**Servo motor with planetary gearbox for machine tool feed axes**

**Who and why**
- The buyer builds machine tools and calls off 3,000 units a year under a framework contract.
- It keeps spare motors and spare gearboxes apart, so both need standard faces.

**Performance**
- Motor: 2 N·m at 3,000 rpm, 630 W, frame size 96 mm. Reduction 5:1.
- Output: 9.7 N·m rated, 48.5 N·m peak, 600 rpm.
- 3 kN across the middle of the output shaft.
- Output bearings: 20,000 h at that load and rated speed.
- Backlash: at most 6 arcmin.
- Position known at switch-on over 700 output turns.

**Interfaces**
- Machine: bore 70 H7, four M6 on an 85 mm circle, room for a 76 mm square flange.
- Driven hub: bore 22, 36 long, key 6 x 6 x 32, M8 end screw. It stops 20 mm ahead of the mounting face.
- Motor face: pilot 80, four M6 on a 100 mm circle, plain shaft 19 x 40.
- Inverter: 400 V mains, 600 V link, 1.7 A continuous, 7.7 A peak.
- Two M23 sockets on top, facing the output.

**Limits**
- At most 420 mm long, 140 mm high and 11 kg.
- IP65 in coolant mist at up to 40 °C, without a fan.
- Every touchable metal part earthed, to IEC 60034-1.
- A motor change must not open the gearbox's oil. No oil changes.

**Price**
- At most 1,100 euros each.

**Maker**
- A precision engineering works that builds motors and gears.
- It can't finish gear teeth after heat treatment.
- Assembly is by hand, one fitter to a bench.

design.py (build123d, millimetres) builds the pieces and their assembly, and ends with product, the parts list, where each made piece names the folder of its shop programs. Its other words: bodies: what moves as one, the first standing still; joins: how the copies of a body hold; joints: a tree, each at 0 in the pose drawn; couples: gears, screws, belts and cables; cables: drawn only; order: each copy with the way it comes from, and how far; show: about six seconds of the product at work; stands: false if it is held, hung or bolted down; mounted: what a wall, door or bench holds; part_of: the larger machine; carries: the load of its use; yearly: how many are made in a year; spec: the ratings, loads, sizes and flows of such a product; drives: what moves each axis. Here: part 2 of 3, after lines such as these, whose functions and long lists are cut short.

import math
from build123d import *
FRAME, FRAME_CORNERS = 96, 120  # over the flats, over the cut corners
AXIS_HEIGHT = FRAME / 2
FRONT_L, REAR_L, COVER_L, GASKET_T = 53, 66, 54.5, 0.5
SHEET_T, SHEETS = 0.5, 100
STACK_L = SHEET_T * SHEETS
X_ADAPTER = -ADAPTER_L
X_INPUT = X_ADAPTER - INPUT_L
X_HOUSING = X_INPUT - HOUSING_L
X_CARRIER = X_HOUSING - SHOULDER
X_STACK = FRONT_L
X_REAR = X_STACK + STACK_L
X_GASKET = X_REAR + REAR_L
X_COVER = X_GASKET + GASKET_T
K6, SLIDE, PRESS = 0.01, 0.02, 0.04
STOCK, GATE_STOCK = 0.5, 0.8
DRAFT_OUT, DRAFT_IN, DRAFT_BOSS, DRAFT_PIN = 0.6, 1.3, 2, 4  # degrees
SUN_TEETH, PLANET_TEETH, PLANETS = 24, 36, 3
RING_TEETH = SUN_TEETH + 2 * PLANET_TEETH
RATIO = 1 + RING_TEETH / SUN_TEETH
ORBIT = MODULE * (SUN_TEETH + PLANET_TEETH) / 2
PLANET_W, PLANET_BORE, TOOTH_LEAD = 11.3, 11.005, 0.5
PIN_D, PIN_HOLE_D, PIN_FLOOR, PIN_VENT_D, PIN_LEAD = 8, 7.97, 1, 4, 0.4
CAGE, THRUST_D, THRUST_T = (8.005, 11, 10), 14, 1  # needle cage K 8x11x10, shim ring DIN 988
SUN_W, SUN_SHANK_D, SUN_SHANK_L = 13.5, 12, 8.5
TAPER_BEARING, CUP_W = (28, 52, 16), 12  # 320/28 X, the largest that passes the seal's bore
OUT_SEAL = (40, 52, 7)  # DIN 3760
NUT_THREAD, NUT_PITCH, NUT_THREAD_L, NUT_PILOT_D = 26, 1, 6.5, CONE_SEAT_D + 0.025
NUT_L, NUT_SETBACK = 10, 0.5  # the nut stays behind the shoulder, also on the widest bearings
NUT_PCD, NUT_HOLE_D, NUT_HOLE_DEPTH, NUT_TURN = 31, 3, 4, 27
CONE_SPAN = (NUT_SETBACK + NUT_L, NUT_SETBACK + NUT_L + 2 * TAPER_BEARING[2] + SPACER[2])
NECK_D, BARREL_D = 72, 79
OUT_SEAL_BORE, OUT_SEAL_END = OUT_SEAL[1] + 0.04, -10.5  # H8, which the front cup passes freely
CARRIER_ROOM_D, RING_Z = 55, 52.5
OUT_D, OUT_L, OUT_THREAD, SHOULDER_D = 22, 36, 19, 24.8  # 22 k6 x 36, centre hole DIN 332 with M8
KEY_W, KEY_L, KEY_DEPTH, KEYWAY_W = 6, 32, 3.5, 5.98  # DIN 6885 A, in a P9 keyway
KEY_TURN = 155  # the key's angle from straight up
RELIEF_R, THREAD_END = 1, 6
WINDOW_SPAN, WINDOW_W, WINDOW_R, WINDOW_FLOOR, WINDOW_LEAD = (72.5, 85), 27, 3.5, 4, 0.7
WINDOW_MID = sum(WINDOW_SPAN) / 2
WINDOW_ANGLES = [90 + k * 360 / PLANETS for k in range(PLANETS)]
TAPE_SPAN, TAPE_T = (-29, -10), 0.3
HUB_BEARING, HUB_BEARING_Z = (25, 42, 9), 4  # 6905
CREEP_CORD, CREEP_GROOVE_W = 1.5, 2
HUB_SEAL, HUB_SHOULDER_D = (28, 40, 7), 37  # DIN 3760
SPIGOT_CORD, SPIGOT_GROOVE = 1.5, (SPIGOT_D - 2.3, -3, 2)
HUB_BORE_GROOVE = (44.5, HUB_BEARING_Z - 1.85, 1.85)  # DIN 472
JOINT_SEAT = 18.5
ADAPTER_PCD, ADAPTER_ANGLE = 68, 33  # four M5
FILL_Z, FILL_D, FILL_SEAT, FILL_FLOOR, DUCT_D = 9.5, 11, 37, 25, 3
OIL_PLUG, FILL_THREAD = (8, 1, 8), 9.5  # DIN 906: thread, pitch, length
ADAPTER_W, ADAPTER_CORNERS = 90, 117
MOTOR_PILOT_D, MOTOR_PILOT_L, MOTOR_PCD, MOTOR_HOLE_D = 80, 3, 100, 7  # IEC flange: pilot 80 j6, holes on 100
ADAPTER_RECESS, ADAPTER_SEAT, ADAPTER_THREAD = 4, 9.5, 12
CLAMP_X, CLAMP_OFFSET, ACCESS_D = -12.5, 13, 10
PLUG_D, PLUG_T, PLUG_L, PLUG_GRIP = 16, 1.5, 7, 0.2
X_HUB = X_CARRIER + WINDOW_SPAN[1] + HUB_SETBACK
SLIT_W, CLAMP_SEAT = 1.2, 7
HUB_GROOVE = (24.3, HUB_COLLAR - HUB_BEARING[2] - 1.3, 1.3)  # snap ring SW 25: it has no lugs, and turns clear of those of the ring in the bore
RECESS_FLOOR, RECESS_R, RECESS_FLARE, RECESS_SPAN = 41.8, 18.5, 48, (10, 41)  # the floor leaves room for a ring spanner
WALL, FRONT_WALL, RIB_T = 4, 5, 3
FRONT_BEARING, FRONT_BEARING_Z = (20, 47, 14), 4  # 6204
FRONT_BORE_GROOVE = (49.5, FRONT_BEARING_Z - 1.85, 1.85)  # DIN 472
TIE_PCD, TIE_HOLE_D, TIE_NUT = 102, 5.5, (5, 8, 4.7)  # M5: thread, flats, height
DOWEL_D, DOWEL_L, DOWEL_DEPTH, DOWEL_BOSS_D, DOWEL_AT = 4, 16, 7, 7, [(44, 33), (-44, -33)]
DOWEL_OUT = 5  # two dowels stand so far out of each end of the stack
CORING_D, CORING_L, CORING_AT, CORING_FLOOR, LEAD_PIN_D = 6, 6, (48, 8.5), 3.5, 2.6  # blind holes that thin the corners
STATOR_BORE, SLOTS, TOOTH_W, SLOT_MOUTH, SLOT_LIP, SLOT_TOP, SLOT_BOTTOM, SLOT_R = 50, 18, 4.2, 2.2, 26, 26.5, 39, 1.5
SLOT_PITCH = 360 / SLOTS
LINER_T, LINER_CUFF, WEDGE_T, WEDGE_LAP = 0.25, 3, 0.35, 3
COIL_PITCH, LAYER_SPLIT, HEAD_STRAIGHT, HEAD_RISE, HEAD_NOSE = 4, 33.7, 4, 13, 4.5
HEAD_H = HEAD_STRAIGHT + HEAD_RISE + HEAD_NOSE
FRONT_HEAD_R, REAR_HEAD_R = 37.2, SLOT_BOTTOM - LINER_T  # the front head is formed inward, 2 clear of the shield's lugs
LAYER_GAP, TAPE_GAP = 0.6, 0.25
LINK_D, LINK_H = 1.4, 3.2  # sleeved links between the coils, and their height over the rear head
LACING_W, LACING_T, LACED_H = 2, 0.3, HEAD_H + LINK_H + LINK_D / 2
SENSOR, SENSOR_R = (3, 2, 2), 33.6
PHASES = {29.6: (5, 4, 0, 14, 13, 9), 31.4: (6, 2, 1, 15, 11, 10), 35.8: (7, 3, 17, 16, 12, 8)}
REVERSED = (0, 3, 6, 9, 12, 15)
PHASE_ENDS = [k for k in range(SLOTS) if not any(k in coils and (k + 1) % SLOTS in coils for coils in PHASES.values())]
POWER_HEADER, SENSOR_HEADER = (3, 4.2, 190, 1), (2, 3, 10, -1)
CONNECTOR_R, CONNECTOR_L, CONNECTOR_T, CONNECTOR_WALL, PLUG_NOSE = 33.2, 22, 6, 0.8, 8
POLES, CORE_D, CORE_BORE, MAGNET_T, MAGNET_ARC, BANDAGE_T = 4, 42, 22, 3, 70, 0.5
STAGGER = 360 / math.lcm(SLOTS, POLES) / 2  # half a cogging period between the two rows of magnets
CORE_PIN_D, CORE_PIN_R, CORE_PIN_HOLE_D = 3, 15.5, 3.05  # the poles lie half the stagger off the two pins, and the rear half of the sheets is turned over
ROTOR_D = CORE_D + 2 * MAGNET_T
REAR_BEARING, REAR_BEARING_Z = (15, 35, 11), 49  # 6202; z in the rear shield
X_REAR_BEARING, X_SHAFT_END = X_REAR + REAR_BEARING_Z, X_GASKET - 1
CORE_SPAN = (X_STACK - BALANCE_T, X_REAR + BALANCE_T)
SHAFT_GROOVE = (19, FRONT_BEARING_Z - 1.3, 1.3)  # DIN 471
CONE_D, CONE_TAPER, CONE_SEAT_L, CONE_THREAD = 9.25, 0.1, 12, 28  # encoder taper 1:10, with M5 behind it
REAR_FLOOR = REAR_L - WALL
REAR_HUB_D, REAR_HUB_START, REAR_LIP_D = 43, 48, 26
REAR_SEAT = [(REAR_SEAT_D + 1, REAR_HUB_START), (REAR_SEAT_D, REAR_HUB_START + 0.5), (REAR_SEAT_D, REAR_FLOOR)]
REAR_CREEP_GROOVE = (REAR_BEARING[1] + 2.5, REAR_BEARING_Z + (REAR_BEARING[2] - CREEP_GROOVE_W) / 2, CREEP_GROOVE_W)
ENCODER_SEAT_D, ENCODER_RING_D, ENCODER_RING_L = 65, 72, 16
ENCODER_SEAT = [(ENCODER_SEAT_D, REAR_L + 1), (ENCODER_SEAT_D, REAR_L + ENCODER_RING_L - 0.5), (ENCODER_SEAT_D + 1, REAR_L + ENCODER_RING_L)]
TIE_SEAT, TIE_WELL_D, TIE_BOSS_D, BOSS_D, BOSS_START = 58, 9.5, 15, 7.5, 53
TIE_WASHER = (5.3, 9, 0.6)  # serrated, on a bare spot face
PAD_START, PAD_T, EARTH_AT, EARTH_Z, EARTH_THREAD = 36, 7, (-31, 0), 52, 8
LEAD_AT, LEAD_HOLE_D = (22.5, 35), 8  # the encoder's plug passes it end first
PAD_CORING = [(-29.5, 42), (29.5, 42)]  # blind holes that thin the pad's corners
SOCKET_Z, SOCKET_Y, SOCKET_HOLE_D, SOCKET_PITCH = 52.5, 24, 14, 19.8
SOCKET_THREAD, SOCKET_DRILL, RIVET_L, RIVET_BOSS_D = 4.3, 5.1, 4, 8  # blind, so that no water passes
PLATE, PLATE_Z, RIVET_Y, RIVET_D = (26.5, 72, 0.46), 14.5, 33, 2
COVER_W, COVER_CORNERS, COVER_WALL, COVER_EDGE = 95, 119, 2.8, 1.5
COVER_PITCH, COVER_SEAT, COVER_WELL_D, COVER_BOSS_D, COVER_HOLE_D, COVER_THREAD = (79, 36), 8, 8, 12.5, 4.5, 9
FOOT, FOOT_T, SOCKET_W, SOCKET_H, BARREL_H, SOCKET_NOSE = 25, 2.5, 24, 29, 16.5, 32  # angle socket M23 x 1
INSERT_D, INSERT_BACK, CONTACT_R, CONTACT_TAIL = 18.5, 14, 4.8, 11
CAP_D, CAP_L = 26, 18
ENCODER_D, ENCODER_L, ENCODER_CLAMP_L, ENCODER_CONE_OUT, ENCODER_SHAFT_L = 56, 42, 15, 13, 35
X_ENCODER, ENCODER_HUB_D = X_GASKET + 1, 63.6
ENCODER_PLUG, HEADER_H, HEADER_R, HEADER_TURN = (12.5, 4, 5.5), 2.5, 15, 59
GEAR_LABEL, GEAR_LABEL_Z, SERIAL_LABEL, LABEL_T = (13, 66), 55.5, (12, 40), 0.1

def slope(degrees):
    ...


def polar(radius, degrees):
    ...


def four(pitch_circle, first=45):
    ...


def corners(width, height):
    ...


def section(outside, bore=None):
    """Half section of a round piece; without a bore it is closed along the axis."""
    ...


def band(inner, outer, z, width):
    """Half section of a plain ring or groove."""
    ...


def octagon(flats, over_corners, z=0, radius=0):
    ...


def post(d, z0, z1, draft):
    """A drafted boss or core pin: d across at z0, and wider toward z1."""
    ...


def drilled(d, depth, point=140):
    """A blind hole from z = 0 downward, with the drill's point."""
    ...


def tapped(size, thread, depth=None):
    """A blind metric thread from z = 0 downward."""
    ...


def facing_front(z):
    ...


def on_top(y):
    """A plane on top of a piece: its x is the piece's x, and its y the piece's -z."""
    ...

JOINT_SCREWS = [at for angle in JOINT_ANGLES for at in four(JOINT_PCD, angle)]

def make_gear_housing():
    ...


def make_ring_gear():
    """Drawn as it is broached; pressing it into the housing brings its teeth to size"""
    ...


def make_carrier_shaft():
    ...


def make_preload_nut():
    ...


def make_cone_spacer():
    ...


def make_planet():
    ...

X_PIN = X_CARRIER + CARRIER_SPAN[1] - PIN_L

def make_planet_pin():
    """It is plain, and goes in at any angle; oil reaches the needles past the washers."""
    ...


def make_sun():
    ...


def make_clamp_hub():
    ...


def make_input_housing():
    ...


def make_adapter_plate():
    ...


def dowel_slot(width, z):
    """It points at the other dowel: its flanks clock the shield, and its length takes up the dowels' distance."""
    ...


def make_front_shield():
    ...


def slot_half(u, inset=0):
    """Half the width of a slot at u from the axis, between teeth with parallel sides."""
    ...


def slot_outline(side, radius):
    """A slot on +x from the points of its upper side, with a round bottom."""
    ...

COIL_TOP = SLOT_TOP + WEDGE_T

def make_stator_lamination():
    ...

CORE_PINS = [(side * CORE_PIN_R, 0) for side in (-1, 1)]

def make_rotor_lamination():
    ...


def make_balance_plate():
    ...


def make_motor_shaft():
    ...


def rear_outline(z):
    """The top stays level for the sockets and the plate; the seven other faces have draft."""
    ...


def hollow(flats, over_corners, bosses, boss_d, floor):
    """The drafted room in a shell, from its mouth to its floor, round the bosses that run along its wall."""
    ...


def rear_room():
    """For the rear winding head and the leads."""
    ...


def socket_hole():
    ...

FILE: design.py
def rear_shield_casting():
    start, end = -GATE_STOCK, REAR_L + STOCK
    ring_end = REAR_L + ENCODER_RING_L + STOCK
    with BuildPart() as casting:
        loft([rear_outline(start), rear_outline(end)], ruled=True)
        add(post(ENCODER_RING_D - 0.6, ring_end, end, DRAFT_IN))
        add(rear_room(), mode=Mode.SUBTRACT)
        add(post(REAR_BEARING[1] - 1.7, REAR_FLOOR - STOCK, REAR_HUB_START - STOCK, 2.5), mode=Mode.SUBTRACT)
        add(post(ENCODER_SEAT_D - 1.7, REAR_L, ring_end, DRAFT_BOSS), mode=Mode.SUBTRACT)
        add(post(REAR_LIP_D, REAR_FLOOR - STOCK, REAR_L, DRAFT_PIN), mode=Mode.SUBTRACT)
        with Locations(four(TIE_PCD)):
            add(post(TIE_WELL_D, TIE_SEAT, end, 3), mode=Mode.SUBTRACT)
            add(post(TIE_HOLE_D, TIE_SEAT, BOSS_START, DRAFT_PIN), mode=Mode.SUBTRACT)
        with Locations(corners(*COVER_PITCH)):
            add(post(LEAD_PIN_D, end - 3 * LEAD_PIN_D, end, DRAFT_BOSS), mode=Mode.SUBTRACT)
        with Locations(PAD_CORING):
            add(post(LEAD_PIN_D, REAR_FLOOR + 0.6, end, DRAFT_PIN), mode=Mode.SUBTRACT)
        with Locations(LEAD_AT):
            add(post(LEAD_HOLE_D, REAR_FLOOR, end, DRAFT_PIN), mode=Mode.SUBTRACT)
        with Locations([(side * SOCKET_Y, 0, SOCKET_Z) for side in (-1, 1)]):
            add(socket_hole(), mode=Mode.SUBTRACT)
    return casting.part


SOCKETS_ON_TOP = [(side * SOCKET_Y, -SOCKET_Z) for side in (-1, 1)]
RIVETS_ON_TOP = [(side * RIVET_Y, -PLATE_Z) for side in (-1, 1)]
ENCODER_RING = [(ENCODER_RING_D + 0.4, REAR_L), (ENCODER_RING_D + 0.4, REAR_L + ENCODER_RING_L)]


def make_rear_shield():
    beyond = 2 * FRAME
    with BuildPart() as shield:
        add(rear_shield_casting())
        revolve(section([(beyond, 0), (beyond, REAR_L), *ENCODER_RING]), Axis.Z, mode=Mode.INTERSECT)
        revolve(band(REAR_LIP_D, REAR_HUB_D + 1, REAR_HUB_START - 1, 1), Axis.Z, mode=Mode.SUBTRACT)
        revolve(section(REAR_SEAT), Axis.Z, mode=Mode.SUBTRACT)
        revolve(band(REAR_LIP_D, *REAR_CREEP_GROOVE), Axis.Z, mode=Mode.SUBTRACT)
        revolve(section(ENCODER_SEAT), Axis.Z, mode=Mode.SUBTRACT)
        with Locations(DOWEL_AT[0]), Locations(facing_front(0)):
            add(drilled(DOWEL_D + SLIDE, DOWEL_DEPTH), mode=Mode.SUBTRACT)
        extrude(dowel_slot(DOWEL_D + SLIDE, 0), DOWEL_DEPTH, mode=Mode.SUBTRACT)
        # Bare spot faces under the tie screws and the earth lug
        with Locations((0, 0, TIE_SEAT - TIE_WASHER[2])), Locations(four(TIE_PCD)):
            Cylinder(TIE_WELL_D / 2, TIE_WASHER[2], align=(Align.CENTER, Align.CENTER, Align.MIN), mode=Mode.SUBTRACT)
        with Locations(EARTH_AT), Locations(facing_front(EARTH_Z)):
            Cylinder(TIE_WELL_D / 2, STOCK, align=(Align.CENTER, Align.CENTER, Align.MIN), mode=Mode.SUBTRACT)
            add(tapped(4, EARTH_THREAD), mode=Mode.SUBTRACT)
        with Locations((0, 0, REAR_L)), Locations(corners(*COVER_PITCH)):
            add(tapped(4, COVER_THREAD), mode=Mode.SUBTRACT)
        with Locations(on_top(FRAME / 2)):
            with Locations(SOCKETS_ON_TOP), Locations(corners(SOCKET_PITCH, SOCKET_PITCH)):
                add(tapped(3, SOCKET_THREAD, SOCKET_DRILL), mode=Mode.SUBTRACT)
            with Locations(RIVETS_ON_TOP):
                add(drilled(RIVET_D, RIVET_L), mode=Mode.SUBTRACT)
    return shield.part


def cover_room():
    """For the encoder."""
    return hollow(COVER_W - 2 * COVER_WALL, COVER_CORNERS - 2 * COVER_WALL, corners(*COVER_PITCH), COVER_BOSS_D, COVER_L - COVER_WALL)


def cover_casting():
    start = -GATE_STOCK
    with BuildPart() as casting:
        extrude(octagon(COVER_W, COVER_CORNERS, start, 2.5), COVER_L - start, taper=DRAFT_OUT)
        fillet(casting.faces().sort_by(Axis.Z)[-1].edges(), COVER_EDGE)
        add(cover_room(), mode=Mode.SUBTRACT)
        # Deep wells keep the screws short and the walls even
        with Locations(corners(*COVER_PITCH)):
            add(post(COVER_WELL_D, COVER_SEAT, COVER_L, DRAFT_IN), mode=Mode.SUBTRACT)
            add(post(COVER_HOLE_D, COVER_SEAT, start, DRAFT_PIN), mode=Mode.SUBTRACT)
    return casting.part


def make_encoder_cover():
    with BuildPart() as cover:
        add(cover_casting())
        split(bisect_by=Plane.XY)
    return cover.part


GASKET_FREE, GASKET_W, GASKET_EYE_D = 0.6, 3.5, 12


def gasket_outline():
    with BuildSketch() as opening:
        add(octagon(COVER_W - 2 * GASKET_W, COVER_CORNERS - 2 * GASKET_W, radius=3))
        with Locations(corners(*COVER_PITCH)):
            Circle(GASKET_EYE_D / 2, mode=Mode.SUBTRACT)
    with BuildSketch() as outline:
        add(octagon(COVER_W - 0.4, COVER_CORNERS - 0.4, radius=2))
        add(opening.sketch, mode=Mode.SUBTRACT)
        with Locations(corners(*COVER_PITCH)):
            Circle(COVER_HOLE_D / 2, mode=Mode.SUBTRACT)
    return outline.sketch


def make_cover_gasket():
    with BuildPart() as gasket:
        extrude(gasket_outline(), GASKET_FREE, dir=(0, 0, 1))
    return gasket.part


PLATE_R, PLATE_HOLE_D = 0.5, 2.2


def make_rating_plate():
    with BuildPart() as plate:
        with BuildSketch():
            RectangleRounded(*PLATE[:2], PLATE_R)
            with Locations((0, -RIVET_Y), (0, RIVET_Y)):
                Circle(PLATE_HOLE_D / 2, mode=Mode.SUBTRACT)
        extrude(amount=PLATE[2])
    return plate.part


# ================================================================ winding and magnets
def make_slot_liner():
    with BuildPart() as liner:
        with BuildSketch():
            add(slot_outline([(u, slot_half(u)) for u in (SLOT_TOP, SLOT_BOTTOM)], SLOT_R))
            add(slot_outline([(u, slot_half(u, LINER_T)) for u in (SLOT_LIP, SLOT_BOTTOM - LINER_T)], SLOT_R - LINER_T), mode=Mode.SUBTRACT)
        extrude(amount=STACK_L / 2 + LINER_CUFF, both=True)
    return liner.part


def slot_cap(back, way):
    """A folded strip across the slot at back; its two legs point outward or inward, and lap the liner."""
    with BuildPart() as cap:
        with BuildSketch():
            add(slot_outline([(u, slot_half(u, LINER_T)) for u in sorted((back, back + way * WEDGE_LAP))], 0))
            add(slot_outline([(u, slot_half(u, LINER_T + WEDGE_T)) for u in sorted((back + way * WEDGE_T, back + way * (WEDGE_LAP + 1)))], 0), mode=Mode.SUBTRACT)
        extrude(amount=STACK_L / 2 + LINER_CUFF, both=True)
    return cap.part


def make_slot_wedge():
    return slot_cap(SLOT_TOP, 1)


def make_layer_separator():
    return slot_cap(LAYER_SPLIT + WEDGE_T / 2, -1)


def bundle(u0, u1, half, z, angle=0, corner=1.5):
    """A section through a coil's wires, from u0 to u1 off the axis."""
    side = [(u0, half(u0) - corner), (u0 + corner, half(u0 + corner)), (u1 - corner, half(u1 - corner)), (u1, half(u1) - corner)]
    with BuildSketch(Plane((0, 0, z), x_dir=(*polar(1, angle), 0))) as wires:
        Polygon(*[(u, -v) for u, v in side], *side[::-1], align=None)
    return wires.sketch


NOSE_Z = STACK_L / 2 + HEAD_STRAIGHT + HEAD_RISE
HEAD_R = {-1: FRONT_HEAD_R, 1: REAR_HEAD_R}
LAYERS = (1, -1)  # top, bottom


def in_head(u):
    """Half a coil's width in the winding head."""
    return u * slope(SLOT_PITCH / 2 - 1.5)


def coil_leg(layer, end):
    """One side of a coil from the slot to its nose, as sections (u0, u1, half width, z, angle); end is -1 in front and 1 behind."""
    swing = layer * COIL_PITCH * SLOT_PITCH / 2
    u0, u1, inset = (COIL_TOP, LAYER_SPLIT - LAYER_GAP / 2, LINER_T + WEDGE_T) if layer > 0 else (LAYER_SPLIT + LAYER_GAP / 2, REAR_HEAD_R, LINER_T)
    return [(u0, u1, lambda u: slot_half(u, inset), end * (NOSE_Z - HEAD_RISE), swing),
            *[(u0, min(u1, HEAD_R[end]), in_head, end * (NOSE_Z - HEAD_RISE * k / 4), swing * k / 4) for k in (3, 2, 1, 0)]]


def make_coil():
    """A lap coil: one side in the bottom of a slot, the other in the top of the fourth next, and a nose at each end."""
    with BuildPart() as coil:
        for layer in LAYERS:
            loft([bundle(*row) for end in (-1, 1) for row in coil_leg(layer, end)[::end]], ruled=True)
        for end in (-1, 1):
            loft([bundle(COIL_TOP + inset, HEAD_R[end] - inset, lambda u: in_head(u) - inset / 2, end * (NOSE_Z + rise))
                  for inset, rise in ((0, 0), (0.7, HEAD_NOSE * 0.6), (2.5, HEAD_NOSE))], ruled=True)
    return coil.part


def beside(u0, u1, half, z, angle=0):
    """A section through the paper that lies against a coil's flank, cut at a slant."""
    u1, near, far = u1 - 0.4, 0.03, 0.03 + 2 * LINER_T
    with BuildSketch(Plane((0, 0, z), x_dir=(*polar(1, angle), 0))) as paper:
        Polygon((u0, half(u0) + near), (u1, half(u1) + near), (u1, half(u1) + far), (u0, half(u0) + far), align=None)
    return paper.sketch


def make_phase_paper(end):
    """It parts the last coil of a phase from the first of the next, along both legs and round the nose."""
    with BuildPart() as paper:
        loft([beside(COIL_TOP + inset, HEAD_R[end] - inset, in_head, end * (NOSE_Z + rise)) for inset, rise in ((0, 0), (1.2, HEAD_NOSE))], ruled=True)
        for layer in LAYERS:
            loft([beside(*row) for row in coil_leg(layer, end)], ruled=True)
    return paper.part


def make_layer_paper():
    """It parts the two layers where they cross in a head. It is tucked under the separators' ends, and drawn butting them"""
    inner = 2 * LAYER_SPLIT - 0.2
    with BuildPart() as paper:
        revolve(band(inner, inner + 2 * LINER_T, LINER_CUFF, HEAD_STRAIGHT + HEAD_RISE - LINER_CUFF), Axis.Z)
    return paper.part


def head_outline(end):
    """A winding head's outside as (radius, z), from over the liners' cuffs to the noses; z = 0 is the stack's face."""
    cuffs, head = SLOT_BOTTOM + TAPE_GAP, HEAD_R[end] + TAPE_GAP
    return [(cuffs, 1), (cuffs, HEAD_STRAIGHT), (head, HEAD_STRAIGHT + HEAD_RISE / 4), (head, HEAD_STRAIGHT + HEAD_RISE)]


def make_head_tape(end):
    inside = [(2 * r, z) for r, z in head_outline(end)]
    with BuildPart() as tape:
        revolve(section([(d + 2 * LINER_T, z) for d, z in inside], inside), Axis.Z)
    return tape.part


def make_lacing(end):
    """One turn of flat cord round a head, through the gap over a tooth; behind, it also ties the links down."""
    over_tape = [(r + LINER_T, z) for r, z in head_outline(end)]
    inner, outer, top, foot = SLOT_TOP - 0.2, over_tape[-1][0], LACED_H if end > 0 else HEAD_H, 0.8
    with BuildPart() as lacing:
        with BuildSketch(Plane.XZ) as turn:
            Polygon((inner, foot), (over_tape[0][0], foot), *over_tape[1:3], (outer, top - 1), (outer - 1, top), (inner + 1, top), (inner, top - 1), align=None)
            tied = turn.sketch
            offset(amount=LACING_T, kind=Kind.INTERSECTION)
            add(tied, mode=Mode.SUBTRACT)
        extrude(amount=LACING_W / 2, both=True)
    return lacing.part


def plug_nose(poles, pitch, grow=0):
    """The section of a plug's nose across y, with one corner cut off as its key."""
    half, low, high = poles * pitch / 2 + grow, CONNECTOR_WALL - grow, CONNECTOR_T - CONNECTOR_WALL + grow
    with BuildSketch(Plane.XZ.offset(-(CONNECTOR_L - PLUG_NOSE) + CONNECTOR_L / 2)) as nose:
        Polygon((-half, low), (half - 1.5, low), (half, low + 1.5), (half, high), (-half, high), align=None)
    return nose.sketch


def make_winding_header(poles, pitch):
    """The plug comes from +y; the contacts inside are left out"""
    with BuildPart() as header:
        with Locations((0, -CONNECTOR_L / 2)):
            Box(poles * pitch + 2 * CONNECTOR_WALL, CONNECTOR_L - PLUG_NOSE, CONNECTOR_T, align=(Align.CENTER, Align.MIN, Align.MIN))
        extrude(plug_nose(poles, pitch), PLUG_NOSE, dir=(0, -1, 0), mode=Mode.SUBTRACT)
    return header.part


def make_winding_plug(poles, pitch):
    with BuildPart() as plug:
        with Locations((0, CONNECTOR_L / 2)):
            Box(poles * pitch + 2 * CONNECTOR_WALL, PLUG_NOSE, CONNECTOR_T, align=(Align.CENTER, Align.MAX, Align.MIN))
        extrude(plug_nose(poles, pitch, 0.01), PLUG_NOSE - 0.2, dir=(0, -1, 0))
    return plug.part


def make_sensor():
    with BuildPart() as sensor:
        Box(*SENSOR, align=(Align.CENTER, Align.CENTER, Align.MIN))
    return sensor.part


def make_magnet():
    with BuildPart() as magnet:
        revolve(band(CORE_D + 0.04, ROTOR_D, 0, STACK_L / 2), Axis.Z, MAGNET_ARC)
    return magnet.part


def make_ring(inner, outer, width):
    with BuildPart() as ring:
        revolve(band(inner, outer, 0, width), Axis.Z)
    return ring.part


# ================================================================ standard parts
def make_bearing_ring(size, outer):
    """One ring of a deep-groove ball bearing; the outer one is drawn with the balls and shields, and reaches into the inner one's groove."""
    bore, outside, width = size
    rim, land, edge = bore + (outside - bore) * 0.32, outside - (outside - bore) * 0.28, 0.5
    track = [(rim, 0.3 * width), (rim - 1.6, 0.42 * width), (rim - 1.6, 0.58 * width), (rim, 0.7 * width)]
    seat, inward = (outside, -1) if outer else (bore, 1)
    side = [(seat + 2 * edge * inward, 0), (seat, edge), (seat, width - edge), (seat + 2 * edge * inward, width)]
    with BuildPart() as ring:
        if outer:
            balls = [(d + 0.04, z) for d, z in [(rim, edge), *track, (rim, width - edge)]]
            revolve(section(side, [(land, 0), (land, edge), *balls, (land, width - edge), (land, width)]), Axis.Z)
        else:
            revolve(section([(rim, 0), *track, (rim, width)], side), Axis.Z)
    return ring.part


def raceway(z):
    """The diameter over the tapered rollers, at z from the cone's wide face."""
    return TAPER_BEARING[1] - 2.2 - z / 2


def make_bearing_cone():
    bore, _, width = TAPER_BEARING
    with BuildPart() as cone:
        revolve(section([(bore + 10, 0), (bore + 10, 1.5), (raceway(2.5), 2.5), (raceway(width - 1.5), width - 1.5), (bore + 7, width - 1), (bore + 7, width)],
                        [(bore + 1.2, 0), (bore, 0.6), (bore, width - 0.6), (bore + 1.2, width)]), Axis.Z)
    return cone.part


def make_bearing_cup():
    _, outside, width = TAPER_BEARING
    start = width - CUP_W
    with BuildPart() as cup:
        revolve(section([(outside, start), (outside, width - 0.6), (outside - 1.2, width)], [(raceway(z) + 0.04, z) for z in (start, width)]), Axis.Z)
    return cup.part


def make_lip_seal(size, exposed=False):
    """DIN 3760 A, or AS with a dust lip and a webbed face; the closed face is at z = 0. The lip presses 0.2 on the shaft, and the jacket 0.1 on the bore."""
    bore, outside, width = size
    dust_lip = [(bore + 1, 0.9), (bore - 0.1, 1.1), (bore + 1.4, 1.7)] if exposed else []
    with BuildPart() as seal:
        revolve(section([(outside - 0.8, 0), (outside + 0.2, 0.5), (outside + 0.2, width - 0.6), (outside - 1, width)],
                        [(outside - 3, 0), (outside - 3.6, 0.5), (bore + 3.6, 0.5), (bore + 3, 0), (bore + 1, 0), *dust_lip, (bore + 1.4, 2), (bore - 0.4, width - 2.2),
                         (bore + 1, width - 1.2), (bore + 4, width - 1.2), (bore + 4, 2), (outside - 3, 2), (outside - 3, width)]), Axis.Z)
        if exposed:
            with BuildSketch(), PolarLocations((bore + outside) / 4, 8, 20):
                Rectangle((outside - bore) / 2 - 2, 1.2)
            extrude(amount=1)
    return seal.part


def make_circlip(groove_d, width, thickness, lug, inside):
    """DIN 472 in a bore, DIN 471 on a shaft, as it sits in its groove, with two lugs for the pliers."""
    way, groove = -1 if inside else 1, groove_d / 2
    eye_r, gap = (lug - 0.3) / 2, 7 if inside else 2
    eye = groove + way * (eye_r + 0.3)
    spread = math.degrees((gap / 2 + eye_r) / eye)
    with BuildPart() as clip:
        revolve(band(*sorted((groove_d, groove_d + 2 * way * width)), 0, thickness), Axis.Z, 360 - 2 * spread)
        with Locations(polar(eye, 0), polar(eye, -2 * spread)):
            Cylinder(eye_r, thickness, align=(Align.CENTER, Align.CENTER, Align.MIN))
            Hole(0.9, depth=2 * thickness)
    return clip.part


def make_snap_ring(groove_d, width, thickness):
    with BuildPart() as ring:
        revolve(band(groove_d, groove_d + 2 * width, 0, thickness), Axis.Z, 345)
    return ring.part

def make_wave_spring(inner=28, outer=34.5, thickness=0.4, waves=3):
    # Squeezed from 3 to 2, it presses with 60 N; it is drawn a tenth into the bearing and into the floor
    rise, steps = REAR_FLOOR - REAR_BEARING_Z - REAR_BEARING[2] - thickness + 0.2, 8 * waves
    with BuildPart() as spring:
        for first in range(0, steps, 8):
            for k in range(first, first + 9):
                angle, z = 360 * k / steps, rise * (1 - math.cos(math.pi * k / 4)) / 2 + thickness / 2 - 0.1
                with BuildSketch(Plane((*polar((inner + outer) / 4, angle), z), x_dir=(0, 0, 1), z_dir=(*polar(1, angle + 90), 0))):
                    Rectangle(thickness, (outer - inner) / 2)
            loft(ruled=True)
    return spring.part


def make_o_ring(bore, cord):
    with BuildPart() as ring:
        Torus((bore + cord) / 2, cord / 2)
    return ring.part


def shank(d, length):
    return [(0.76 * d, -length), (d, -length + 0.12 * d), (d, 0)]


def hex_socket(flats, z):
    with BuildSketch(Plane.XY.offset(z)) as socket:
        RegularPolygon(flats / 2, 6, major_radius=False)
    return socket.sketch


def make_cap_screw(d, length):
    head, key = {4: (7, 3), 5: (8.5, 4)}[d]
    with BuildPart() as screw:
        revolve(section([*shank(d, length), (head, 0), (head, 0.9 * d), (0.9 * head, d)]), Axis.Z)
        extrude(hex_socket(key, d), -0.55 * d, mode=Mode.SUBTRACT)
    return screw.part


def make_hex_bolt(d=6, length=20, flats=10, head=4):
    with BuildPart() as bolt:
        extrude(hex_socket(flats, 0), head)
        revolve(section([(1.2 * flats, 0), (1.2 * flats, head - 0.7), (flats, head)]), Axis.Z, mode=Mode.INTERSECT)
        revolve(section(shank(d, length)), Axis.Z)
    return bolt.part


def make_pan_screw(d, length):
    head, high = {3: (5.6, 2.4), 4: (8, 3.1)}[d]
    with BuildPart() as screw:
        revolve(section([*shank(d, length), (head, 0), (head, 0.45 * high), (0.85 * head, 0.8 * high), (0.58 * head, high)]), Axis.Z)
        with BuildSketch(Plane.XY.offset(high)):
            Rectangle(head / 2, 0.2 * d)
            Rectangle(0.2 * d, head / 2)
        extrude(amount=-0.6 * high, mode=Mode.SUBTRACT)
    return screw.part


def make_tie_nut(bore=TIE_NUT[0]):
    with BuildPart() as nut:
        extrude(hex_socket(TIE_NUT[1], 0), TIE_NUT[2])
        Hole(bore / 2)
    return nut.part


def make_oil_plug():
    d, _, length = OIL_PLUG  # its thread tapers 1 in 16 and so seals
    with BuildPart() as plug:
        revolve(section(shank(d, length)), Axis.Z)
        extrude(hex_socket(4, 0), -4, mode=Mode.SUBTRACT)
    return plug.part


def make_dowel(d, length):
    with BuildPart() as dowel:
        revolve(section([(0.8 * d, 0), (d, 0.1 * d), (d, length - 0.1 * d), (0.8 * d, length)]), Axis.Z)
    return dowel.part


def make_rivet():
    with BuildPart() as rivet:
        revolve(section([*shank(RIVET_D + PRESS, RIVET_L), (3.6, 0), (3.2, 0.7), (2.2, 1.15), (0.8, 1.3)]), Axis.Z)
    return rivet.part


def make_key():
    with BuildPart() as key:
        with BuildSketch(on_top(OUT_D / 2 - KEY_DEPTH)):
            SlotOverall(KEY_L, KEY_W, rotation=90)
        extrude(amount=KEY_W)
        chamfer(key.faces().sort_by(Axis.Y)[-1].edges(), 0.3)
    return key.part


def make_key_tape():
    radius, top = (OUT_D + K6) / 2, OUT_D / 2 - KEY_DEPTH + KEY_W
    leaves = math.degrees(math.atan2(top, KEY_W / 2) - math.acos(radius / math.hypot(top, KEY_W / 2)))
    with BuildPart() as tape:
        with BuildSketch() as inner:
            with BuildLine():
                Polyline(polar(radius, leaves), (KEY_W / 2, top), (-KEY_W / 2, top), polar(radius, 180 - leaves))
                ThreePointArc(polar(radius, 180 - leaves), (0, -radius), polar(radius, leaves))
            make_face()
            wrapped = inner.sketch
            offset(amount=TAPE_T)
            add(wrapped, mode=Mode.SUBTRACT)
        extrude(amount=TAPE_SPAN[1] - TAPE_SPAN[0])
    return tape.part


def make_access_plug():
    with BuildPart() as plug:
        revolve(section([(ACCESS_D - 0.8, -PLUG_L), (ACCESS_D + PLUG_GRIP, -PLUG_L + 1), (ACCESS_D + PLUG_GRIP, 0),
                         (PLUG_D, 0), (PLUG_D, PLUG_T - 0.6), (PLUG_D - 1.2, PLUG_T)],
                        [(ACCESS_D - 2.4, -PLUG_L), (ACCESS_D - 2.4, 0), (0, 0), (0, PLUG_T)]), Axis.Z)
    return plug.part


def make_grommet(bore=4.5, flange=10.4, lip=1.5):
    with BuildPart() as grommet:
        revolve(section([(flange - 1.5, -lip), (flange, -0.5), (flange, 0), (LEAD_HOLE_D, 0),
                         (LEAD_HOLE_D, WALL), (flange, WALL), (flange, WALL + 0.5), (flange - 1.5, WALL + lip)],
                        [(bore + 1.5, -lip), (bore, 0), (bore, WALL), (bore + 1.5, WALL + lip)]), Axis.Z)
    return grommet.part


def make_gear_label():
    with BuildPart() as label:
        revolve(band(BARREL_D + 0.02, BARREL_D + 2 * LABEL_T, 0, GEAR_LABEL[0]), Axis.Z, GEAR_LABEL[1])
    return label.part


def make_serial_label():
    with BuildPart() as label:
        with BuildSketch():
            RectangleRounded(*SERIAL_LABEL, 0.5)
        extrude(amount=LABEL_T)
    return label.part


def make_earth_lug():
    with BuildPart() as lug:
        with BuildSketch():
            Circle(4)
            Rectangle(10, 3.5, align=(Align.MIN, Align.CENTER))
            Circle(4.3 / 2, mode=Mode.SUBTRACT)
        extrude(amount=LUG_T)
    return lug.part


# ================================================================ bought units
LUG_T, LOCK_WASHER = 0.8, (4.3, 9, 0.5)
SOCKET_RING = (16, 1.5)
BARREL = Plane((0, 0, BARREL_H), x_dir=(0, 1, 0), z_dir=(-1, 0, 0))  # a socket's mouth points along this plane's z


def make_socket(flats=False):
    thread = [(d, 21.5 + k + dz) for k in range(5) for d, dz in ((22.2, 0), (23, 0.4), (23, 0.6))]
    with BuildPart() as barrel:
        revolve(section([(22, 0), (22, 13), (24.4, 13), (25, 13.3), (25, 16.7), (24.4, 17), (22.2, 17), *thread, (22.2, 26.5), (22.2, SOCKET_NOSE)]), Axis.Z)
        if flats:
            with PolarLocations(10, 2):
                Box(2, SOCKET_W, 10.5, align=(Align.MIN, Align.CENTER, Align.MIN), mode=Mode.SUBTRACT)
            revolve(band(23.4, 26, 14.4, 1.2), Axis.Z, mode=Mode.SUBTRACT)
    with BuildPart() as socket:
        extrude(octagon(SOCKET_W, SOCKET_W), SOCKET_H)
        chamfer(socket.faces().sort_by(Axis.Z)[-1].edges(), 0.7)
        extrude(octagon(FOOT, FOOT, FOOT_T), 1, taper=26)
        with Locations(BARREL):
            add(barrel.part)
        with Locations(corners(SOCKET_PITCH, SOCKET_PITCH)):
            Hole(3, depth=SOCKET_H)
        with BuildSketch():
            RectangleRounded(FOOT, FOOT, 2.6)
            with Locations(corners(SOCKET_PITCH, SOCKET_PITCH)):
                Circle(1.6, mode=Mode.SUBTRACT)
        extrude(amount=FOOT_T)
        revolve(band(SOCKET_RING[0] - 0.5, SOCKET_RING[0] + 3.5, 0, 1.15), Axis.Z, mode=Mode.SUBTRACT)
        Cylinder(6.5, BARREL_H + 7, align=(Align.CENTER, Align.CENTER, Align.MIN), mode=Mode.SUBTRACT)
        for d, start in ((12, 0), (INSERT_D, INSERT_BACK)):
            with BuildSketch(BARREL.offset(start)):
                Circle(d / 2)
            extrude(amount=SOCKET_NOSE, mode=Mode.SUBTRACT)
    return socket.part


INSERT_FLOOR, INSERT_RIM = INSERT_BACK + 7, SOCKET_NOSE + 1.2
POWER_CONTACTS = [*[polar(CONTACT_R, 18 + 72 * k) for k in range(5)], (0, 0)]  # the middle one is earth


def make_insert(power):
    with BuildPart() as insert:
        revolve(section([(INSERT_D, INSERT_BACK), (INSERT_D, SOCKET_NOSE), (22, SOCKET_NOSE), (21.4, INSERT_RIM)],
                        [(0, INSERT_BACK), (0, INSERT_FLOOR), (17, INSERT_FLOOR), (17, INSERT_RIM - 1), (18.4, INSERT_RIM)]), Axis.Z)
        if power:
            with Locations(POWER_CONTACTS):
                Hole(1, depth=SOCKET_NOSE)
        else:
            with BuildSketch(Plane.XY.offset(INSERT_FLOOR)):
                for radius, count in ((6.5, 11), (3.3, 5), (0, 1)):
                    with PolarLocations(radius, count):
                        Circle(0.5)
            extrude(amount=7)
    return insert.part


def make_contact():
    with BuildPart() as contact:
        revolve(section([(2, CONTACT_TAIL), (2, SOCKET_NOSE - 3), (1, SOCKET_NOSE - 2)]), Axis.Z)
    return contact.part


def make_dust_cap():
    end = INSERT_RIM + 2.5
    with BuildPart() as cap:
        revolve(section([(CAP_D - 0.6, end - CAP_L), (CAP_D, end - 3.5), (CAP_D + 1.6, end - 3), (CAP_D + 1.6, end - 0.6), (CAP_D + 0.4, end)],
                        [(23.6, end - CAP_L), (23 - PRESS, end - CAP_L + 2), (23 - PRESS, end - 1.2), (0, end - 1.2), (0, end)]), Axis.Z)
    return cap.part


def make_encoder_body():
    with BuildPart() as body:
        revolve(section([(ENCODER_HUB_D, 0), (ENCODER_HUB_D, ENCODER_CLAMP_L), (ENCODER_D, ENCODER_CLAMP_L),
                         (ENCODER_D, ENCODER_L - 3), (ENCODER_D - 6, ENCODER_L)],
                        [(50, 0), (50, 4), (12.04, 4), (12.04, ENCODER_L)]), Axis.Z)
        with Locations((HEADER_R, 0, ENCODER_L)):
            Box(ENCODER_PLUG[0] + 2 * CONNECTOR_WALL, ENCODER_PLUG[1] + 2 * CONNECTOR_WALL, HEADER_H, align=(Align.CENTER, Align.CENTER, Align.MIN))
            add(make_encoder_plug(0), mode=Mode.SUBTRACT)
    return body.part


def make_encoder_plug(grip=0.02):
    """One corner is cut off as its key; the lead leaves from its end."""
    with BuildPart() as plug:
        with BuildSketch() as outline:
            Rectangle(ENCODER_PLUG[0] + grip, ENCODER_PLUG[1] + grip)
            chamfer(outline.vertices().sort_by(Axis((0, 0, 0), (1, 1, 0)))[0], 1)
        extrude(amount=ENCODER_PLUG[2])
    return plug.part


def make_encoder_ring():
    """The slit ring, as its screw has spread it into the seat."""
    with BuildPart() as ring:
        revolve(band(ENCODER_HUB_D, ENCODER_SEAT_D + 0.08, 0, ENCODER_CLAMP_L - 1), Axis.Z, 355)
    return ring.part


def make_encoder_shaft():
    tip, mouth = -ENCODER_CONE_OUT, X_SHAFT_END - X_ENCODER
    seat = tip + ENCODER_SHAFT_L
    with BuildPart() as shaft:
        revolve(section([(CONE_D - CONE_TAPER * (mouth - tip), tip), (CONE_D, mouth), (CONE_D, 2), (12, 2), (12, seat + 9)],
                        [(5.5, tip), (5.5, seat), (9, seat), (9, seat + 9)]), Axis.Z)
    return shaft.part


# ================================================================ places
def on_axis(x, turn=0, at=(0, 0), reverse=False):
    """The place of a piece whose z lies along the motor's axis, at station x and turned about it."""
    axis = Plane((x, 0, AXIS_HEIGHT), x_dir=(0, 1, 0), z_dir=(1, 0, 0)).location
    return axis * Rot(0, 0, turn) * Pos(*at) * Rot(180 * reverse, 0, 0)


def point(x, across=0, up=0):
    return [x, across, AXIS_HEIGHT + up]


def copies(name, count):
    return [f"{name}-{k + 1}" for k in range(count)]


PLANET_ANGLES = [KEY_TURN + a for a in WINDOW_ANGLES]
X_PLANET = X_CARRIER + WINDOW_MID
X_WINDING = X_STACK + STACK_L / 2
X_SOCKET = X_REAR + SOCKET_Z
X_CONES = [X_CARRIER + z for z in CONE_SPAN]
SUN_TURN = RATIO * PLANET_ANGLES[0] + 180 / SUN_TEETH
POWER, SIGNAL = (Pos(X_SOCKET, side * SOCKET_Y, FRAME) for side in (-1, 1))
SENSOR_ANGLE, X_HEAD = 4 * SLOT_PITCH, X_REAR + HEAD_H
EARTH_TURN = 80
MAGNET_ANGLES = [k * 360 / POLES + side * STAGGER / 2 for side in (1, -1) for k in range(POLES)]
TOOTH_ANGLES = [(k + 0.5) * SLOT_PITCH for k in range(SLOTS)]
X_LACED = X_REAR + LACED_H + LACING_T
POWER_JOINT, SENSOR_JOINT = (on_axis(X_LACED, angle, (CONNECTOR_R, 0)) * Rot(0, 0, 90 - 90 * way) for _, _, angle, way in (POWER_HEADER, SENSOR_HEADER))

if __name__ == "__main__":
    stator_sheet, rotor_sheet, liner, wedge, coil = make_stator_lamination(), make_rotor_lamination(), make_slot_liner(), make_slot_wedge(), make_coil()
    planet, pin, cage, thrust = make_planet(), make_planet_pin(), make_ring(*CAGE), make_ring(PIN_D + 0.1, THRUST_D, THRUST_T)
    cone, cup, magnet, balance, contact = make_bearing_cone(), make_bearing_cup(), make_magnet(), make_balance_plate(), make_contact()
    joint_screw, adapter_screw, tie_screw, cover_screw = make_cap_screw(4, 25), make_cap_screw(5, 16), make_cap_screw(5, 120), make_cap_screw(4, 16)
    bolt, washer, tie_nut, socket_screw = make_hex_bolt(), make_ring(6.4, 12, 1.6), make_tie_nut(), make_pan_screw(3, 6)
    dowel, rivet, plug, socket_ring = make_dowel(DOWEL_D, DOWEL_L), make_rivet(), make_access_plug(), make_o_ring(*SOCKET_RING)
    separator, bush = make_layer_separator(), make_ring(SOCKET_HOLE_D - 2, SOCKET_HOLE_D, PAD_T)
    front_paper, rear_paper, layer_paper, front_lacing, rear_lacing = make_phase_paper(-1), make_phase_paper(1), make_layer_paper(), make_lacing(-1), make_lacing(1)
    core_pin, tie_washer = make_dowel(CORE_PIN_D, STACK_L), make_ring(*TIE_WASHER)
    assembly = Compound(children=[
        on_axis(X_HOUSING) * make_gear_housing(),  # Gear housing-1
        on_axis(X_HOUSING + RING_Z) * make_ring_gear(),  # Ring gear-1
        on_axis(X_CARRIER, KEY_TURN) * make_carrier_shaft(),  # Carrier shaft-1
        on_axis(X_CARRIER + NUT_SETBACK, NUT_TURN) * make_preload_nut(),  # Preload nut-1
        on_axis(X_CONES[0] + TAPER_BEARING[2]) * make_cone_spacer(),  # Cone spacer-1
        on_axis(X_CARRIER - OUT_L / 2, KEY_TURN) * make_key(),  # Key-1
        on_axis(X_CARRIER + TAPE_SPAN[0], KEY_TURN) * make_key_tape(),  # Key tape-1
        on_axis(X_HOUSING + OUT_SEAL_END - OUT_SEAL[2]) * make_lip_seal(OUT_SEAL, True),  # Output seal-1
        *[on_axis(x, reverse=k) * cone for k, x in enumerate(X_CONES)],  # Bearing cone
        *[on_axis(x, reverse=k) * cup for k, x in enumerate(X_CONES)],  # Bearing cup
        *[on_axis(X_PLANET - PLANET_W / 2, a, (ORBIT, 0)) * Rot(0, 0, -a * RING_TEETH / PLANET_TEETH) * planet for a in PLANET_ANGLES],  # Planet
        *[on_axis(X_PLANET - CAGE[2] / 2, a, (ORBIT, 0)) * cage for a in PLANET_ANGLES],  # Needle cage
        *[on_axis(X_CARRIER + z, a, (ORBIT, 0), k) * thrust for a in PLANET_ANGLES for k, z in enumerate(WINDOW_SPAN)],  # Thrust washer
        *[on_axis(X_PIN, a, (ORBIT, 0)) * pin for a in PLANET_ANGLES],  # Planet pin
        on_axis(X_HUB - SUN_W, SUN_TURN) * make_sun(),  # Sun-1
        on_axis(X_HUB) * make_clamp_hub(),  # Clamp hub-1
        Pos(point(CLAMP_X, -CLAMP_SEAT, CLAMP_OFFSET)) * Rot(90, 0, 0) * make_cap_screw(5, 20),  # Clamp screw-1
        on_axis(X_INPUT) * make_input_housing(),  # Input housing-1
        on_axis(X_INPUT + HUB_BEARING_Z) * make_bearing_ring(HUB_BEARING, False),  # Hub bearing inner-1
        on_axis(X_INPUT + HUB_BEARING_Z) * make_bearing_ring(HUB_BEARING, True),  # Hub bearing outer-1
        on_axis(X_INPUT + HUB_BEARING_Z, reverse=True) * make_circlip(HUB_BORE_GROOVE[0], 3.2, 1.75, 5.9, True),  # Hub bore circlip-1
        on_axis(X_INPUT + HUB_BEARING_Z, reverse=True) * make_snap_ring(HUB_GROOVE[0], 1.75, 1.2),  # Hub circlip-1
        on_axis(X_INPUT + HUB_BEARING_Z + HUB_BEARING[2] / 2) * make_o_ring(HUB_BEARING[1] - 0.5, CREEP_CORD),  # Hub bearing O-ring-1
        on_axis(X_ADAPTER, reverse=True) * make_lip_seal(HUB_SEAL),  # Input seal-1
        on_axis(X_INPUT + SPIGOT_GROOVE[1] + SPIGOT_GROOVE[2] / 2) * make_o_ring(SPIGOT_GROOVE[0] - 0.2, SPIGOT_CORD),  # Spigot O-ring-1
        Pos(point(X_INPUT + FILL_Z, 0, FILL_SEAT)) * make_oil_plug(),  # Oil plug-1
        *[on_axis(X_INPUT + JOINT_SEAT, at=at) * joint_screw for at in JOINT_SCREWS],  # Housing screw
        on_axis(X_ADAPTER) * make_adapter_plate(),  # Adapter plate-1
        *[on_axis(X_ADAPTER + ADAPTER_SEAT, at=at) * adapter_screw for at in four(ADAPTER_PCD, ADAPTER_ANGLE)],  # Adapter screw
        *[Pos(point(CLAMP_X, side * ADAPTER_W / 2, -side * CLAMP_OFFSET)) * Rot(-90 * side, 0, 0) * plug for side in (-1, 1)],  # Access plug
        on_axis(X_HOUSING + GEAR_LABEL_Z, 90 - GEAR_LABEL[1] / 2) * make_gear_label(),  # Type label-1
        Pos(point(X_ADAPTER / 2, 0, ADAPTER_W / 2)) * make_serial_label(),  # Serial label-1
        on_axis(0) * make_front_shield(),  # Front shield-1
        *[on_axis(RECESS_SPAN[1], 45 + 90 * k, (TIE_PCD / 2, 0)) * tie_nut for k in range(4)],  # Tie nut
        *[on_axis(RECESS_SPAN[0], at=at) * washer for at in four(MOTOR_PCD)],  # Flange washer
        *[on_axis(RECESS_SPAN[0] + 1.6, at=at) * bolt for at in four(MOTOR_PCD)],  # Flange bolt
        on_axis(FRONT_BEARING_Z) * make_bearing_ring(FRONT_BEARING, False),  # Front bearing inner-1
        on_axis(FRONT_BEARING_Z) * make_bearing_ring(FRONT_BEARING, True),  # Front bearing outer-1
        on_axis(FRONT_BEARING_Z, reverse=True) * make_circlip(FRONT_BORE_GROOVE[0], 3.6, 1.75, 6.4, True),  # Front bore circlip-1
        on_axis(FRONT_BEARING_Z, reverse=True) * make_circlip(SHAFT_GROOVE[0], 2.4, 1.2, 4, False),  # Shaft circlip-1
        on_axis(0) * make_motor_shaft(),  # Motor shaft-1
        *[on_axis(x, reverse=k) * balance for k, x in enumerate(CORE_SPAN)],  # Balance plate
        *[on_axis(X_STACK + (k + 2 * k // SHEETS) * SHEET_T, reverse=2 * k // SHEETS) * rotor_sheet for k in range(SHEETS)],  # Rotor lamination
        *[on_axis(X_STACK, at=at) * core_pin for at in CORE_PINS],  # Core pin
        *[on_axis(X_STACK + k // POLES * STACK_L / 2, a - MAGNET_ARC / 2) * magnet for k, a in enumerate(MAGNET_ANGLES)],  # Magnet
        on_axis(X_STACK) * make_ring(ROTOR_D + 0.04, ROTOR_D + 2 * BANDAGE_T, STACK_L),  # Bandage-1
        *[on_axis(X_STACK + k * SHEET_T) * stator_sheet for k in range(SHEETS)],  # Stator lamination
        *[on_axis(x, at=at, reverse=k) * dowel for k, x in enumerate((X_STACK - DOWEL_OUT, X_REAR + DOWEL_OUT)) for at in DOWEL_AT],  # Dowel
        *[on_axis(X_WINDING, k * SLOT_PITCH) * liner for k in range(SLOTS)],  # Slot liner
        *[on_axis(X_WINDING, k * SLOT_PITCH) * coil for k in range(SLOTS)],  # Coil
        *[on_axis(X_WINDING, k * SLOT_PITCH) * wedge for k in range(SLOTS)],  # Slot wedge
        *[on_axis(X_WINDING, k * SLOT_PITCH) * separator for k in range(SLOTS)],  # Layer separator
        *[on_axis(X_WINDING, k * SLOT_PITCH) * front_paper for k in PHASE_ENDS],  # Front phase paper
        *[on_axis(X_WINDING, k * SLOT_PITCH) * rear_paper for k in PHASE_ENDS],  # Rear phase paper
        *[on_axis(x, reverse=x == X_STACK) * layer_paper for x in (X_STACK, X_REAR)],  # Layer paper
        on_axis(X_STACK, reverse=True) * make_head_tape(-1),  # Head tape-1
        on_axis(X_REAR) * make_head_tape(1),  # Rear head tape-1
        *[on_axis(X_STACK, a, reverse=True) * front_lacing for a in TOOTH_ANGLES],  # Front lacing
        *[on_axis(X_REAR, a) * rear_lacing for a in TOOTH_ANGLES],  # Rear lacing
        on_axis(X_HEAD, SENSOR_ANGLE, (SENSOR_R, 0)) * make_sensor(),  # Temperature sensor-1
        POWER_JOINT * make_winding_header(*POWER_HEADER[:2]),  # Winding header-1
        POWER_JOINT * make_winding_plug(*POWER_HEADER[:2]),  # Winding plug-1
        SENSOR_JOINT * make_winding_header(*SENSOR_HEADER[:2]),  # Sensor header-1
        SENSOR_JOINT * make_winding_plug(*SENSOR_HEADER[:2]),  # Sensor plug-1
        on_axis(X_REAR) * make_rear_shield(),  # Rear shield-1
        on_axis(X_REAR_BEARING) * make_bearing_ring(REAR_BEARING, False),  # Rear bearing inner-1
        on_axis(X_REAR_BEARING) * make_bearing_ring(REAR_BEARING, True),  # Rear bearing outer-1
        on_axis(X_REAR_BEARING + REAR_BEARING[2]) * make_wave_spring(),  # Wave spring-1
        on_axis(X_REAR_BEARING + REAR_BEARING[2] / 2) * make_o_ring(REAR_BEARING[1] - 0.5, CREEP_CORD),  # Rear bearing O-ring-1
        *[on_axis(X_REAR + TIE_SEAT - TIE_WASHER[2], at=at) * tie_washer for at in four(TIE_PCD)],  # Tie washer
        *[on_axis(X_REAR + TIE_SEAT, at=at) * tie_screw for at in four(TIE_PCD)],  # Tie screw
        on_axis(X_REAR + EARTH_Z - LUG_T, at=EARTH_AT) * Rot(0, 0, EARTH_TURN) * make_earth_lug(),  # Earth lug-1
        on_axis(X_REAR + EARTH_Z - LUG_T, at=EARTH_AT, reverse=True) * make_ring(*LOCK_WASHER),  # Earth washer-1
        on_axis(X_REAR + EARTH_Z - LUG_T - LOCK_WASHER[2], at=EARTH_AT, reverse=True) * make_pan_screw(4, 8),  # Earth screw-1
        on_axis(X_REAR + REAR_FLOOR, at=LEAD_AT) * make_grommet(),  # Grommet-1
        Pos(X_REAR + PLATE_Z, 0, FRAME) * make_rating_plate(),  # Rating plate-1
        *[Pos(X_REAR + PLATE_Z, side * RIVET_Y, FRAME + PLATE[2]) * rivet for side in (-1, 1)],  # Drive rivet
        *[place * Pos(0, 0, -PAD_T) * bush for place in (POWER, SIGNAL)],  # Lead bush
        POWER * make_socket(),  # Power socket-1
        POWER * BARREL.location * make_insert(True),  # Power insert-1
        *[POWER * BARREL.location * Pos(*at) * contact for at in POWER_CONTACTS],  # Power contact
        SIGNAL * make_socket(True),  # Signal socket-1
        SIGNAL * BARREL.location * make_insert(False),  # Signal insert-1
        SIGNAL * BARREL.location * make_dust_cap(),  # Dust cap-1
        *[place * Pos(0, 0, 0.575) * socket_ring for place in (POWER, SIGNAL)],  # Socket O-ring
        *[place * Pos(*at, FOOT_T) * socket_screw for place in (POWER, SIGNAL) for at in corners(SOCKET_PITCH, SOCKET_PITCH)],  # Socket screw
        on_axis(X_ENCODER, HEADER_TURN) * make_encoder_body(),  # Encoder body-1
        on_axis(X_ENCODER + ENCODER_L, HEADER_TURN, (HEADER_R, 0)) * make_encoder_plug(),  # Encoder plug-1
        on_axis(X_ENCODER) * make_encoder_ring(),  # Encoder ring-1
        on_axis(X_ENCODER) * make_encoder_shaft(),  # Encoder shaft-1
        on_axis(X_ENCODER - ENCODER_CONE_OUT + ENCODER_SHAFT_L) * make_cap_screw(5, 50),  # Encoder screw-1
        on_axis(X_GASKET - (GASKET_FREE - GASKET_T) / 2) * make_cover_gasket(),  # Cover gasket-1
        on_axis(X_COVER) * make_encoder_cover(),  # Encoder cover-1
        *[on_axis(X_COVER + COVER_SEAT, at=at) * cover_screw for at in corners(*COVER_PITCH)],  # Cover screw
    ])


# ================================================================ product
FORWARD, REARWARD, UP, DOWN = [-1, 0, 0], [1, 0, 0], [0, 0, 1], [0, 0, -1]
MOTOR_RATED, MOTOR_PEAK, MOTOR_RPM, EFFICIENCY = 2.0, 10, 3000, 0.97


def made(folder, material, finish, **more):
    return {"folder": folder, "material": material, "finish": finish, **more}


def bought(name, material, finish, grams=None, **more):
    return {"bought": name, "material": material, "finish": finish, **({"grams": grams} if grams else {}), **more}


def thread(male, d, pitch, z0, z1):
    return {"male": male, "d": d, "pitch": pitch, "from": [0, 0, z0], "to": [0, 0, z1]}


def put(names, way=None, travel=0, **more):
    return {"put": [names] if isinstance(names, str) else names, **({"from": way, "travel": travel} if way else {}), **more}


def outward(degrees):
    return [0, *polar(1, degrees)]


def cable(d, colour, *points):
    return {"d": d, "finish": f"{colour} plastic", "through": [["frame", at, way] for at, way in points]}


def into_socket(side, x, across, height, back, bend):
    """Up through a socket's foot at x, and forward to a contact or insert that ends back from the socket's middle."""
    y, z = side * SOCKET_Y + across, FRAME + BARREL_H + height
    return [([x, y, FRAME - 3], UP), ([x, y, z - bend], UP), ([x - bend, y, z], FORWARD), ([X_SOCKET - back, y, z], FORWARD)]


def round_head(x, radius, angles, way):
    """Along the rear winding head; way is 1 toward larger angles."""
    return [(point(x, *polar(radius, a)), outward(a + 90 * way)) for a in angles]


def coil_end(coil, radius, leaving):
    """The radius and angle on a coil's nose at which the current enters, or leaves; the two wires of a reversed coil pass each other."""
    side = -1 if leaving else 1
    return (radius + side, coil * SLOT_PITCH - 2 * side) if coil in REVERSED else (radius, coil * SLOT_PITCH + 2 * side)


def coil_link(coil, other, radius, star=False):
    """A sleeved wire from where the current leaves a coil to where it enters one further back; at the star point, to where it leaves that one."""
    over = round_head(X_HEAD + LINK_H, radius, [(coil - k - 0.5) * SLOT_PITCH for k in range((coil - other) % SLOTS)], -1)
    first, last = (point(X_HEAD, *polar(*end)) for end in (coil_end(coil, radius, True), coil_end(other, radius, star)))
    return cable(LINK_D, "white", (first, REARWARD), *over, (last, FORWARD))


def plugged_lead(d, colour, header, pole, start, socket):
    """Two cables: from start (x, radius, angle) to the header, and from its plug to the socket, with a loop that lets the rear shield stand 70 off."""
    poles, pitch, angle, way = header
    radius, x, along = CONNECTOR_R + (pole - (poles - 1) / 2) * pitch, X_LACED + CONNECTOR_T / 2, outward(angle + 90 * way)
    entry, leave = ((point(x, *(r + side * t for r, t in zip(polar(radius, angle), polar(CONNECTOR_L / 2, angle + 90 * way)))), along) for side in (-1, 1))
    run = range(round(start[2]) + 14 * way, angle - 30 * way, 20 * way)
    loop = [*round_head(x, radius, [angle + way * a for a in (40, 60)], way), (point(x + 6, *polar(radius, angle + 70 * way)), REARWARD),
            *round_head(x + 12, radius, [angle + way * a for a in (60, 30, 0)], -way)]
    return [cable(d, colour, (point(start[0], *polar(*start[1:])), REARWARD), *round_head(x, radius, run, way), entry), cable(d, colour, leave, *loop, *socket)]


def phase_lead(phase, colour):
    radius, coils = list(PHASES.items())[phase]
    across, down = POWER_CONTACTS[phase]
    socket = into_socket(-1, X_SOCKET, across, -down, CONTACT_TAIL, 6)
    return plugged_lead(1.6, colour, POWER_HEADER, phase, (X_HEAD, *coil_end(coils[0], radius, False)), socket)


def sensor_lead(pole, colour):
    side = 2 * pole - 1
    socket = into_socket(1, X_SOCKET - 3, side * 3.8, -1, INSERT_BACK, 6)
    return plugged_lead(0.9, colour, SENSOR_HEADER, pole, (X_HEAD + SENSOR[2], SENSOR_R + side * 0.7, SENSOR_ANGLE), socket)


STAR = sorted((coils[-1] for coils in PHASES.values()), reverse=True)
X_PLUG_LEAD = X_ENCODER + ENCODER_L + ENCODER_PLUG[2] - 1.2
LUG_TIP = [a + b for a, b in zip(EARTH_AT, polar(9, EARTH_TURN))]
STATOR_SHEETS, ROTOR_SHEETS, MAGNETS = copies("Stator lamination", SHEETS), copies("Rotor lamination", SHEETS), copies("Magnet", 2 * POLES)
FRONT_DOWELS, REAR_DOWELS = copies("Dowel", 4)[:2], copies("Dowel", 4)[2:]
DOWEL_SHEETS = round((DOWEL_L - DOWEL_OUT) / SHEET_T) - 1  # the last sheet lies beside the lead-in
BLUE, DARK, BARE = "#23286e paint", "#38393b paint", "#a5a28c aluminium"
TAPERED, ENCODER = "tapered roller bearing 320/28 X, 28x52x16, C 39 kN", "multiturn absolute encoder, 2048 periods, 5 V 1 W, taper shaft 9.25"

PAPERS = [(f"{name} phase paper-{n + 1}", f"Coil-{k + 1}") for name in ("Front", "Rear") for n, k in enumerate(PHASE_ENDS)]
HUB_BALLS, FRONT_BALLS, REAR_BALLS = "ball bearing 6905 C3, 25x42x9", "ball bearing 6204-2Z C3, 20x47x14", "ball bearing 6202-2Z C3, 15x35x11"
POWER_SOCKET, SIGNAL_SOCKET = "angle socket M23, 6 contacts, 630 V 28 A", "angle socket M23, 17 contacts, 60 V 3 A"

product = {
    "name": "Servo gearmotor, 2 Nm, with 5:1 planetary gearbox",
    "yearly": 3000,
    "pieces": {
        "Gear housing": made("gear_housing", "steel C45", BLUE),
        "Ring gear": made("ring_gear", "alloy steel 42CrMo4", "steel"),
        "Carrier shaft": made("carrier_shaft", "alloy steel 42CrMo4", "steel", threads=[thread(True, NUT_THREAD, NUT_PITCH, 0, THREAD_END)]),
        "Preload nut": made("preload_nut", "alloy steel 42CrMo4", "steel", threads=[thread(False, NUT_THREAD, NUT_PITCH, 0, NUT_THREAD_L)]),
        "Cone spacer": made("cone_spacer", "steel C45", "steel"),
        "Planet": made("planet", "case-hardening steel 16MnCr5", "steel"),
        "Planet pin": made("planet_pin", "bearing steel 100Cr6", "steel"),
        "Sun": made("sun", "case-hardening steel 16MnCr5", "steel"),
        "Clamp hub": made("clamp_hub", "alloy steel 42CrMo4", "steel"),
        "Input housing": made("input_housing", "aluminium 6061-T6", BLUE),
        "Adapter plate": made("adapter_plate", "aluminium 6061-T6", BLUE),
        "Front shield": made("front_shield", "aluminium A380", BARE),
        "Stator lamination": made("stator_lamination", "electrical steel M400-50A", "#756e58 steel"),
        "Rotor lamination": made("rotor_lamination", "electrical steel M400-50A", "steel"),
        "Balance plate": made("balance_plate", "aluminium 6061-T6", "aluminium"),
        "Motor shaft": made("motor_shaft", "steel C45", "steel"),
        "Rear shield": made("rear_shield", "aluminium A380", DARK),
        "Encoder cover": made("encoder_cover", "aluminium A380", DARK),
        "Cover gasket": made("cover_gasket", "rubber NBR", "black rubber"),
        "Rating plate": made("rating_plate", "stainless steel 304", "stainless steel"),
        # Only the wire is bought; the maker winds the coils
        "Coil": bought("enamelled copper wire 0.63, class F, wound to a coil of 55 turns", "copper", "copper", 38),
